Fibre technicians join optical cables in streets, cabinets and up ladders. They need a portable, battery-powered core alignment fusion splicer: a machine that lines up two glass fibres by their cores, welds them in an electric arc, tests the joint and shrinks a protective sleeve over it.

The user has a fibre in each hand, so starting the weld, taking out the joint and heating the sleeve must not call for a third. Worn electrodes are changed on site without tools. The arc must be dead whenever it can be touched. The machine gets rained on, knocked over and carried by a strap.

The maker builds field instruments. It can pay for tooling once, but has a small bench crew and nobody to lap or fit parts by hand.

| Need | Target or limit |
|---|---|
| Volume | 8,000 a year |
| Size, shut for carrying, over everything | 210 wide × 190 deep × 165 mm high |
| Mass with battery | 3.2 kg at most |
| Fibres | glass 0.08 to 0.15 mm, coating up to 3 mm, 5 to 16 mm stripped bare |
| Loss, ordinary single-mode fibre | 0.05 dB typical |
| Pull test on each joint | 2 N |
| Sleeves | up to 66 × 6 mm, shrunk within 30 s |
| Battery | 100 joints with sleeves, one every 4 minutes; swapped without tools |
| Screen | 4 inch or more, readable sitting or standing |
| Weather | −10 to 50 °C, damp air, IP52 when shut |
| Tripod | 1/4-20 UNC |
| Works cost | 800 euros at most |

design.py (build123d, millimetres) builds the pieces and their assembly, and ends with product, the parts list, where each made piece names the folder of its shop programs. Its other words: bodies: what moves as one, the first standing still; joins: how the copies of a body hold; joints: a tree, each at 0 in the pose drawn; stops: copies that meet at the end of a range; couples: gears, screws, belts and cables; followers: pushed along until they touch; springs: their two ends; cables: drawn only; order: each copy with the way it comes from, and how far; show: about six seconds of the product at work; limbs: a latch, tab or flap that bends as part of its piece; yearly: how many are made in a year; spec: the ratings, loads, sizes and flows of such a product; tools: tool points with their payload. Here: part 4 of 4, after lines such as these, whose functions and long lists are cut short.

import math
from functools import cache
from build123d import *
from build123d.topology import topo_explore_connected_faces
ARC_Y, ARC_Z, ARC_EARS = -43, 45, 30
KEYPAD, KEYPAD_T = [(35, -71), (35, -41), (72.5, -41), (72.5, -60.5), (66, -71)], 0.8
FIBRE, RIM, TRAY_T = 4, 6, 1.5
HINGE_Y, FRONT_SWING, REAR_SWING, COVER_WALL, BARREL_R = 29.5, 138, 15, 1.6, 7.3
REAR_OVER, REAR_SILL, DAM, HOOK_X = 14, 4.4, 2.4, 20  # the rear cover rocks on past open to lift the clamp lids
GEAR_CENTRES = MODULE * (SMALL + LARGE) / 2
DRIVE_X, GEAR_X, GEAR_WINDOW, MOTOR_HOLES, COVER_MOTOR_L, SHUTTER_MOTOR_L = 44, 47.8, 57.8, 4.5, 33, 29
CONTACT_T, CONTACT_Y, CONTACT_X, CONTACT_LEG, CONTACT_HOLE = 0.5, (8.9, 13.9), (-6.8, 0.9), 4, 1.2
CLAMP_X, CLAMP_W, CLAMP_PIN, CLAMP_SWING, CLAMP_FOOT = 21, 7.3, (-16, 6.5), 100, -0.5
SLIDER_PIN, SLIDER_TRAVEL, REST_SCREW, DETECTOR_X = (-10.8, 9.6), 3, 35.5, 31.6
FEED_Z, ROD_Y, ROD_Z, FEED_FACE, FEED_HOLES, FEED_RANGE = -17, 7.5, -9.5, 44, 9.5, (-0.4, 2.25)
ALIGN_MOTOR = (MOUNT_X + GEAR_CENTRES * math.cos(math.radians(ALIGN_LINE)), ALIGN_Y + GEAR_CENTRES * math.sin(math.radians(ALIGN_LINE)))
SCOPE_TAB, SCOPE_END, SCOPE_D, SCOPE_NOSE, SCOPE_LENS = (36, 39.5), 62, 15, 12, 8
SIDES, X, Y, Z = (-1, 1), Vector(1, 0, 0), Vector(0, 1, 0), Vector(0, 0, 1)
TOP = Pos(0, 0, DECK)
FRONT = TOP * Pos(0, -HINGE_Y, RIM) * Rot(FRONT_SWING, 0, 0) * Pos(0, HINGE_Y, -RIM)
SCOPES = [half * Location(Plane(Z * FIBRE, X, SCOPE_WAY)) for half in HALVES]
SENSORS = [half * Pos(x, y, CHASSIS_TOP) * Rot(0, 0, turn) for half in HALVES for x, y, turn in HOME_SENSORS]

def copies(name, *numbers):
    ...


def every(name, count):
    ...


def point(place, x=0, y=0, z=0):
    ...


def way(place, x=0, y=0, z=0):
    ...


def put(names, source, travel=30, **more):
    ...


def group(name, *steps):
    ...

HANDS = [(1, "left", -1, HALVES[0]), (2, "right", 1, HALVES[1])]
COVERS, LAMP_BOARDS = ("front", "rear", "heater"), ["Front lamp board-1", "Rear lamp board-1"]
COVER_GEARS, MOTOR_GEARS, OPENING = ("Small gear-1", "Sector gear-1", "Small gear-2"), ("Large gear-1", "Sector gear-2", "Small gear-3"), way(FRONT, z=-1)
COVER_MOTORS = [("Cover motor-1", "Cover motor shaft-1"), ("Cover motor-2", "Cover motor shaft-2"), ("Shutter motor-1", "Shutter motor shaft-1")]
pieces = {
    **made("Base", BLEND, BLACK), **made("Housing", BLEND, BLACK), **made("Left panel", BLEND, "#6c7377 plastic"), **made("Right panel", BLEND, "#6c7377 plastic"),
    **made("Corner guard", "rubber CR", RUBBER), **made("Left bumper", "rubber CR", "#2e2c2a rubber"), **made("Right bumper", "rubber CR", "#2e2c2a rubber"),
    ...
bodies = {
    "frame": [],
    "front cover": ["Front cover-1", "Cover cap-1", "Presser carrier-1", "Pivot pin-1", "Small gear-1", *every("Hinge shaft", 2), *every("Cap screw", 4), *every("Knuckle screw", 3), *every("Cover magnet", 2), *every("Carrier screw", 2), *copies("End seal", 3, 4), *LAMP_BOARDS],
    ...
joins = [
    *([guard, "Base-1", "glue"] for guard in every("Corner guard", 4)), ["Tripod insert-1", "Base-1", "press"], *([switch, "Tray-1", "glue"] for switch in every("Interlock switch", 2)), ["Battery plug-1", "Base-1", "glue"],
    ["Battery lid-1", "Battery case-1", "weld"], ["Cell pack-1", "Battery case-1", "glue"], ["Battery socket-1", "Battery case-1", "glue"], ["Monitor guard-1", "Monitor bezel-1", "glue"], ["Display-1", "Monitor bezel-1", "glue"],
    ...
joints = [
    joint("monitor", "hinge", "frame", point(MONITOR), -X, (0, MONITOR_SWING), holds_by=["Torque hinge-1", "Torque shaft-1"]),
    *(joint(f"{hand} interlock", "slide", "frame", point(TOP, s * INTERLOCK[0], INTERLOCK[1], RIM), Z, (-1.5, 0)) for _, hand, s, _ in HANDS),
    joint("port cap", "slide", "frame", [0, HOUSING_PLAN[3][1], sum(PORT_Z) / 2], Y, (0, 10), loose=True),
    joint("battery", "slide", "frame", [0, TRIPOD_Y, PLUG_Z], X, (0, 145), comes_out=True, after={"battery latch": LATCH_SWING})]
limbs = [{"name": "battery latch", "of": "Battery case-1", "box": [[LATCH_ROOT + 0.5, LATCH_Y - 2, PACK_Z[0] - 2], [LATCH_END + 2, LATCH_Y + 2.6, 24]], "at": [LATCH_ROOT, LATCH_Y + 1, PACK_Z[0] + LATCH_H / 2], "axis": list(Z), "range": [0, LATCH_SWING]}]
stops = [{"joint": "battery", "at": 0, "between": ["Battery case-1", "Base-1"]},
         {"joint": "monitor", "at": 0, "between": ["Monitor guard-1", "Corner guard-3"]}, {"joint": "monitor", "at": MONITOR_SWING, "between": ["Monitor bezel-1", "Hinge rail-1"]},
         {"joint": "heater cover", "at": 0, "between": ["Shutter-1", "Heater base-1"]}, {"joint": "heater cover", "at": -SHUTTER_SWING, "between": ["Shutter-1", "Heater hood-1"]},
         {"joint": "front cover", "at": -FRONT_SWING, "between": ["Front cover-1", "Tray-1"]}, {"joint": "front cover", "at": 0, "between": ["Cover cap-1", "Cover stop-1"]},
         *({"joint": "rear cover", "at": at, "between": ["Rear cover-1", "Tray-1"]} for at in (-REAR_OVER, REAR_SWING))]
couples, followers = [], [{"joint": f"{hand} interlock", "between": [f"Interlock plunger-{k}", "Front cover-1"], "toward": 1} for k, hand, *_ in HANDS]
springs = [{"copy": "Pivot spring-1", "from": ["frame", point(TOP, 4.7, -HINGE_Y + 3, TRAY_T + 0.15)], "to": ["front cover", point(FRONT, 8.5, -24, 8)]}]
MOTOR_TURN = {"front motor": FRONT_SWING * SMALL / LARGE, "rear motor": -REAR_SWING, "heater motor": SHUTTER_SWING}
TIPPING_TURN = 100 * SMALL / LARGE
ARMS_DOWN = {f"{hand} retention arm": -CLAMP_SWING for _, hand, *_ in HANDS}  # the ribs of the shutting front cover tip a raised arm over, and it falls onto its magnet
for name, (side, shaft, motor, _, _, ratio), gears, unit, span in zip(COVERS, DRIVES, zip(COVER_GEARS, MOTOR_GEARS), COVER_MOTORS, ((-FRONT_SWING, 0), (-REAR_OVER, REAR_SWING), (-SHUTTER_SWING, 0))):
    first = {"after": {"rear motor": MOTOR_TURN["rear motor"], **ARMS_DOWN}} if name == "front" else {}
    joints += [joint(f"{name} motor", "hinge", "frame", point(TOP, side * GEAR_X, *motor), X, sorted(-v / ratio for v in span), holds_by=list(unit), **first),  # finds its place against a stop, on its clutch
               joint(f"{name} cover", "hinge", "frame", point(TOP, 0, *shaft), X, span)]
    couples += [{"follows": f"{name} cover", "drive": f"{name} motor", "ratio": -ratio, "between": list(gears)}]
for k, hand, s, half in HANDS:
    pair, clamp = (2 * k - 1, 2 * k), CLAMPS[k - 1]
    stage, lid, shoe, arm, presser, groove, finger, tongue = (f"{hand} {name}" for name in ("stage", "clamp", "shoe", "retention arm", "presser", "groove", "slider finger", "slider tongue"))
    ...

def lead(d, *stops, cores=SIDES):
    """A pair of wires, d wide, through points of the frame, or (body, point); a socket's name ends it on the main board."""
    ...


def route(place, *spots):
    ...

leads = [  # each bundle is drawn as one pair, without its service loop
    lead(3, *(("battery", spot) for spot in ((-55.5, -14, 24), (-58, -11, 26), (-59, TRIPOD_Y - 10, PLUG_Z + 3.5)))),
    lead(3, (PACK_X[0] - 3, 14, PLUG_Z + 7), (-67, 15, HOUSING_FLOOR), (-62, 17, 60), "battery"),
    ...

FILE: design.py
for (k, hand, s, half), cover, scope in zip(HANDS, COVERS, SCOPES):
    leads += [
        lead(1.6, *route(half, (CONTACT_X[0], sum(CONTACT_Y) / 2, -0.5), (-7.6, 10.5, -6), (-8.5, 13, -9), (-14, 21, -13), (-26, 20.6, -15), (-44, 22, -20), (-56, 28, -25), (-56, 28, -36)), (-25 * s, -30, 68), (-15 * s, ARC_Y, ARC_Z + 13), cores=[0]),
        lead(1.6, *route(half, (60.5, 0, FEED_Z - 7.5), (61, 0, -34)), f"{hand} feed"),
        lead(1.6, *route(half, (ALIGN_MOTOR[0] + 5, ALIGN_MOTOR[1], -13), (43, -39, -20), (43, -39, -38)), f"{hand} align"),
        lead(2, *route(half, (DRIVE_X - COVER_MOTOR_L + 2, HINGE_Y + 6, RIM - GEAR_CENTRES), (29, 48, -20), (29, 48, -40)), f"{cover} motor"),
        lead(2, point(scope, z=SCOPE_END + 4), point(half, 8, 47, -52), f"{hand} camera"),
        lead(1.2, point(scope, -6.5, 0, 30), *route(half, (-12, 27, -15), (-14, 52, -22), (-14, 52, -40)), f"{hand} focus"),
        lead(1, *((f"{hand} stage", point(half, DETECTOR_X, 0, z)) for z in (1, -4)), *route(half, (30, -4, -14), (31, -14, -20), (40, -24, -24), (54, -30, -26), (54, -30, -36)), f"{hand} detector"),
        lead(1, point(SENSORS[2 * k - 2], 0, -3.2, 1), *route(half, (37, -19, -27), (51, -32, -27), (51, -32, -36)), f"{hand} home"),
        lead(1, point(SENSORS[2 * k - 1], -2, 0, 1), *route(half, (15, -42, -27), (17, -52, -27), (17, -52, -36)), f"{hand} home"),
        lead(1.6, *route(TOP, (s * 53, -44, -KEYPAD_T), (s * 53, -44, -20), (s * 53, -36, -40)), f"{hand} keypad")]


def each(steps):
    """The steps for the left or front side, then the same for the right or rear."""
    return [step for k, hand, s, half in HANDS for step in steps(k, hand, s, half)]

def drive_steps(k, side, gear):
    return [put(list(COVER_MOTORS[k - 1]), X * -side, 9.8), put(copies("Motor screw", 2 * k - 1, 2 * k), X * side, 5), put(gear, X * side, 5.8), put(f"Gear clip-{k}", X * side, 3)]


order = [  # machine screws go in with thread locker
    group("core", {"put": ["Chassis-1"]}, *each(lambda k, hand, s, half: [
        put(f"Scope barrel-{k}", way(SCOPES[k - 1], z=1)), put(f"Camera-{k}", way(SCOPES[k - 1], z=1)), put([f"Focus unit-{k}", f"Objective-{k}"], way(SCOPES[k - 1], z=-1), 10)]),
        *each(lambda k, hand, s, half: [
            put(f"Lead nut-{k + 2}", Z), put(f"Align screw-{k}", -Z), put([f"Align motor-{k}", f"Align motor shaft-{k}"], Z), put(copies("Align motor screw", 2 * k - 1, 2 * k), -Z, 10),
            put(f"Large gear-{k + 1}", -Z, 7), put(f"Small gear-{k + 3}", -Z, 7), put(copies("Gear clip", 2 * k + 2, 2 * k + 3), -Z, 3),
            put([*copies("Mount pin", 2 * k - 1, 2 * k), *copies("Home sensor", 2 * k - 1, 2 * k)], Z), put(f"Flexure mount-{k}", Z), put(copies("Mount screw", 2 * k - 1, 2 * k), Z),
            put(f"Preload spacer-{k}", Z), put(f"Mount spring-{k}", Z), put(f"Preload screw-{k}", Z),
            group(f"{hand} carriage", {"put": [f"Carriage-{k}"]}, put(f"Lead nut-{k}", X * s)), put(f"Feed spring-{k}", Z), put(f"@{hand} carriage", Z),
            put(copies("Guide rod", 2 * k - 1, 2 * k), X * s, 40), put(copies("Rod screw", 2 * k - 1, 2 * k), Z), put([f"Feed motor-{k}", f"Feed screw-{k}"], X * s, 40), put(copies("Feed motor screw", 2 * k - 1, 2 * k), X * s)]),
        put(every("V-groove", 2), Z), put("Bond screw-1", Z),  # both grooves are bonded at once, in line on a master pin, with the aligners at home
        *each(lambda k, hand, s, half: [put(f"Electrode seat-{k}", Z), put(copies("Seat screw", 2 * k - 1, 2 * k), Z), put([f"Seat insert-{k}", f"Electrode contact-{k}"], Z)])),
    group("front cover", {"put": ["Front cover-1"]}, put("Cover cap-1", way(FRONT, z=1)), put(every("Cap screw", 4), way(FRONT, z=1)), put([*every("Cover magnet", 2), *copies("End seal", 3, 4)], OPENING),
          put(every("Presser spring", 2), OPENING), put(every("Presser", 2), OPENING), put(every("Presser tip", 2), OPENING), put("Presser carrier-1", OPENING), put(every("Carrier screw", 2), OPENING)),
    group("rear cover", {"put": ["Rear cover-1"]}, put(["Arc shield-1", *every("Magnet strike", 2)], -Y)),
    group("heater", {"put": ["Heater base-1"]}, put("Film heater-1", Z), put("Trough-1", Z), put(every("Trough screw", 2), Z), put(copies("End clamp", 1, 3), Z), put(copies("End clamp", 2, 4), Z),  # the element lies in heat paste
          put("Gear spacer-3", Z), put("Small gear-2", Z), *drive_steps(3, 1, "Small gear-3"), put("Shutter-1", Z), put("Hinge shaft-5", -X), put("Hinge shaft-6", X)),
    group("monitor", {"put": ["Hinge rail-1"]}, *each(lambda k, hand, s, half: [put([f"Torque hinge-{k}", f"Torque shaft-{k}"], X * s, 55), put(f"Torque plate-{k}", X * -s, 10)]), put("Monitor back-1", Y),
          put("Display-1", -Y), put("Monitor bezel-1", -Y), put(every("Monitor screw", 7), -Y), put(copies("Monitor screw", 8, 9), Y), put("Monitor guard-1", -Z)),
    *each(lambda k, hand, s, half: [
        group(f"{hand} lid", {"put": [f"Clamp lid-{k}"]}, put(copies("Shoe spring", 2 * k - 1, 2 * k), -Z), put(f"Clamp shoe-{k}", -Z), put([*copies("Clamp pad", 2 * k - 1, 2 * k), f"Keeper-{k}"], -Z), put(copies("Keeper screw", 2 * k - 1, 2 * k), Z),
              put(f"Shoe pin-{k}", X), {"put": [f"Slider-{k}"], "path": [list(Y * -0.6), list(X * (s * SLIDER_TRAVEL / 2)), list(Y * -25)]}, put(f"Slider pin-{k}", X)),
        group(f"{hand} clamp", {"put": [f"Clamp base-{k}"]}, put([f"Clamp magnet-{k}", f"Fibre guide-{k}"], Z))]),

    group("deck", {"put": ["Deck-1"]}, put(["Left keypad-1", "Right keypad-1", "Cover stop-1", "Heater grommet-1"], Z), put("Cable clamp-1", -Z), put(every("Well washer", 2), Z), put(every("Well screw", 2), Z),  # with the lamp lead in the clamp
          group("tray", {"put": ["Tray-1"]}, put([*every("Interlock switch", 2), *every("Interlock plunger", 2)], -Z), put(every("End seal", 2), Z)), put("@tray", Z),
          *drive_steps(1, -1, "Large gear-1"), *drive_steps(2, 1, "Sector gear-2"), put("Gear spacer-1", -X, 14), put("Small gear-1", -X, 12), put("Gear spacer-2", Z), put("Sector gear-1", Z),
          put("@core", -Z, 45), put(every("Bay screw", 4), Z), put("@rear cover", Z), put("Hinge shaft-3", -X), put("Hinge shaft-4", X),
          put("@heater", Z), put(every("Heater screw", 2), Z), put("Heater hood-1", Z, 40), put("Heater trim-1", Z), put(every("Hood screw", 2), -Z),
          put("@monitor", -Y), put(copies("Deck screw", 5, 6), Z),
          put("@front cover", Z, 40), {"put": ["Pivot spring-1"], "path": [[0, 1.5, 0.1], [0, 0, 20]]}, put("Pivot pin-1", -X, 75), put("Hinge shaft-1", -X), put("Hinge shaft-2", X), put(every("Knuckle screw", 3), OPENING, 8),
          put(LAMP_BOARDS, OPENING), put("Barrel cap-1", -X, 8), put("Barrel cap-2", X, 8),  # the lamp lead is soldered on here
          *each(lambda k, hand, s, half: [
              put(f"Fibre rest-{k}", Z), put(f"Rest screw-{k}", Z), put([f"Fibre detector-{k}", f"Arm magnet-{k}"], Z), put(f"@{hand} clamp", Z), put(copies("Clamp screw", 2 * k - 1, 2 * k), Z),
              put(f"Clamp spring-{k}", Z), put(f"@{hand} lid", Z), put(f"Retention arm-{k}", Z), put(f"Clamp pin-{k}", X * s, 19), put(f"Pin clip-{k}", Z, 10),
              put(f"Electrode-{k}", Z), put(f"Electrode cover-{k}", Z), put(f"Thumbscrew-{k}", Z)])),
    {"put": ["Base-1"]}, put("Tripod insert-1", Z), put("Battery plug-1", Z), put(every("Corner guard", 4), -Z, 45),
    group("housing", {"put": ["Housing-1"]}, put("Main board-1", Z, 70), put(every("Board screw", 5), Z), put("Arc supply-1", Z, 70), put(every("Supply screw", 2), Z), put("Port cap-1", Y), put("Display grommet-1", -Y),
          *each(lambda k, hand, s, half: [put(f"{hand.title()} panel-1", X * s), put(copies("Panel screw", *range(4 * k - 3, 4 * k + 1)), X * s),
                                          group(f"{hand} strap", {"put": [f"Strap bracket-{k}"]}, {"put": [f"Strap ring-{k}"], "path": [list(X * -3.2 * s), [0, 0, 10]]}), put(f"@{hand} strap", X * s), put(copies("Strap screw", 2 * k - 1, 2 * k), X * s)])),
    put("@housing", Z), put(every("Base screw", 4), -Z, 40),
    put("@deck", Z, 50), put(every("Deck screw", 4), Z), put("Left bumper-1", Z), put("Right bumper-1", Z),  # all leads are plugged in while the deck stands beside the open housing
    group("battery", {"put": ["Battery case-1"]}, put(["Cell pack-1", "Battery socket-1"], Z), put("Battery lid-1", Z)), put("@battery", X, 145)]

product = {
    "name": "Core alignment fusion splicer",
    "yearly": 8000,
    "pieces": pieces, "bodies": bodies, "joins": joins, "joints": joints, "limbs": limbs, "stops": stops,
    "couples": couples, "followers": followers, "springs": springs, "cables": sum(leads, []), "order": order,
    "show": [
        {"move": {"monitor": 50, "left slider": SLIDER_TRAVEL, "right slider": SLIDER_TRAVEL, "rear motor": MOTOR_TURN["rear motor"]}, "seconds": 0.9},
        {"move": {"front motor": TIPPING_TURN}, "seconds": 0.8},
        {"move": {"front motor": MOTOR_TURN["front motor"], **ARMS_DOWN}, "seconds": 0.4},
        {"move": {"left feed": 1800, "right feed": 1800, "left align motor": 400, "right align motor": -400}, "seconds": 0.6},
        {"light": True, "seconds": 0.6},
        {"move": {"front motor": 0, "heater motor": MOTOR_TURN["heater motor"]}, "seconds": 1.2},
        {"move": {"rear motor": REAR_OVER}, "seconds": 0.6},
        {"move": {"left clamp": CLAMP_SWING, "right clamp": CLAMP_SWING, "rear motor": 0}, "seconds": 0.7}],
    "spec": {"size": [None, None, 150], "volts": 14.4, "watts": 45, "ip": 52, "hot": {"Film heater-1": 230}, "mates": [["Tripod insert-1", "1/4-20"]],  # the IP number rests on lips, kerbs, drains, end seals, grommets and the port cap, without gaskets
             "work": [{"drive": "right feed", "by": "motor", "out": "right stage", "travel": 2.5, "newtons": 2, "rated": 40},
                      {"drive": "front motor", "by": "motor", "out": "front cover", "travel": FRONT_SWING, "newtons": 101, "rated": 250},
                      {"drive": "rear motor", "by": "motor", "out": "rear cover", "travel": REAR_OVER + REAR_SWING, "newtons": 160, "rated": 250}],
             "swap": {"pull": [1, 0, 0], "grip": "Battery lid-1", "release": "battery latch", "tools": False}}}
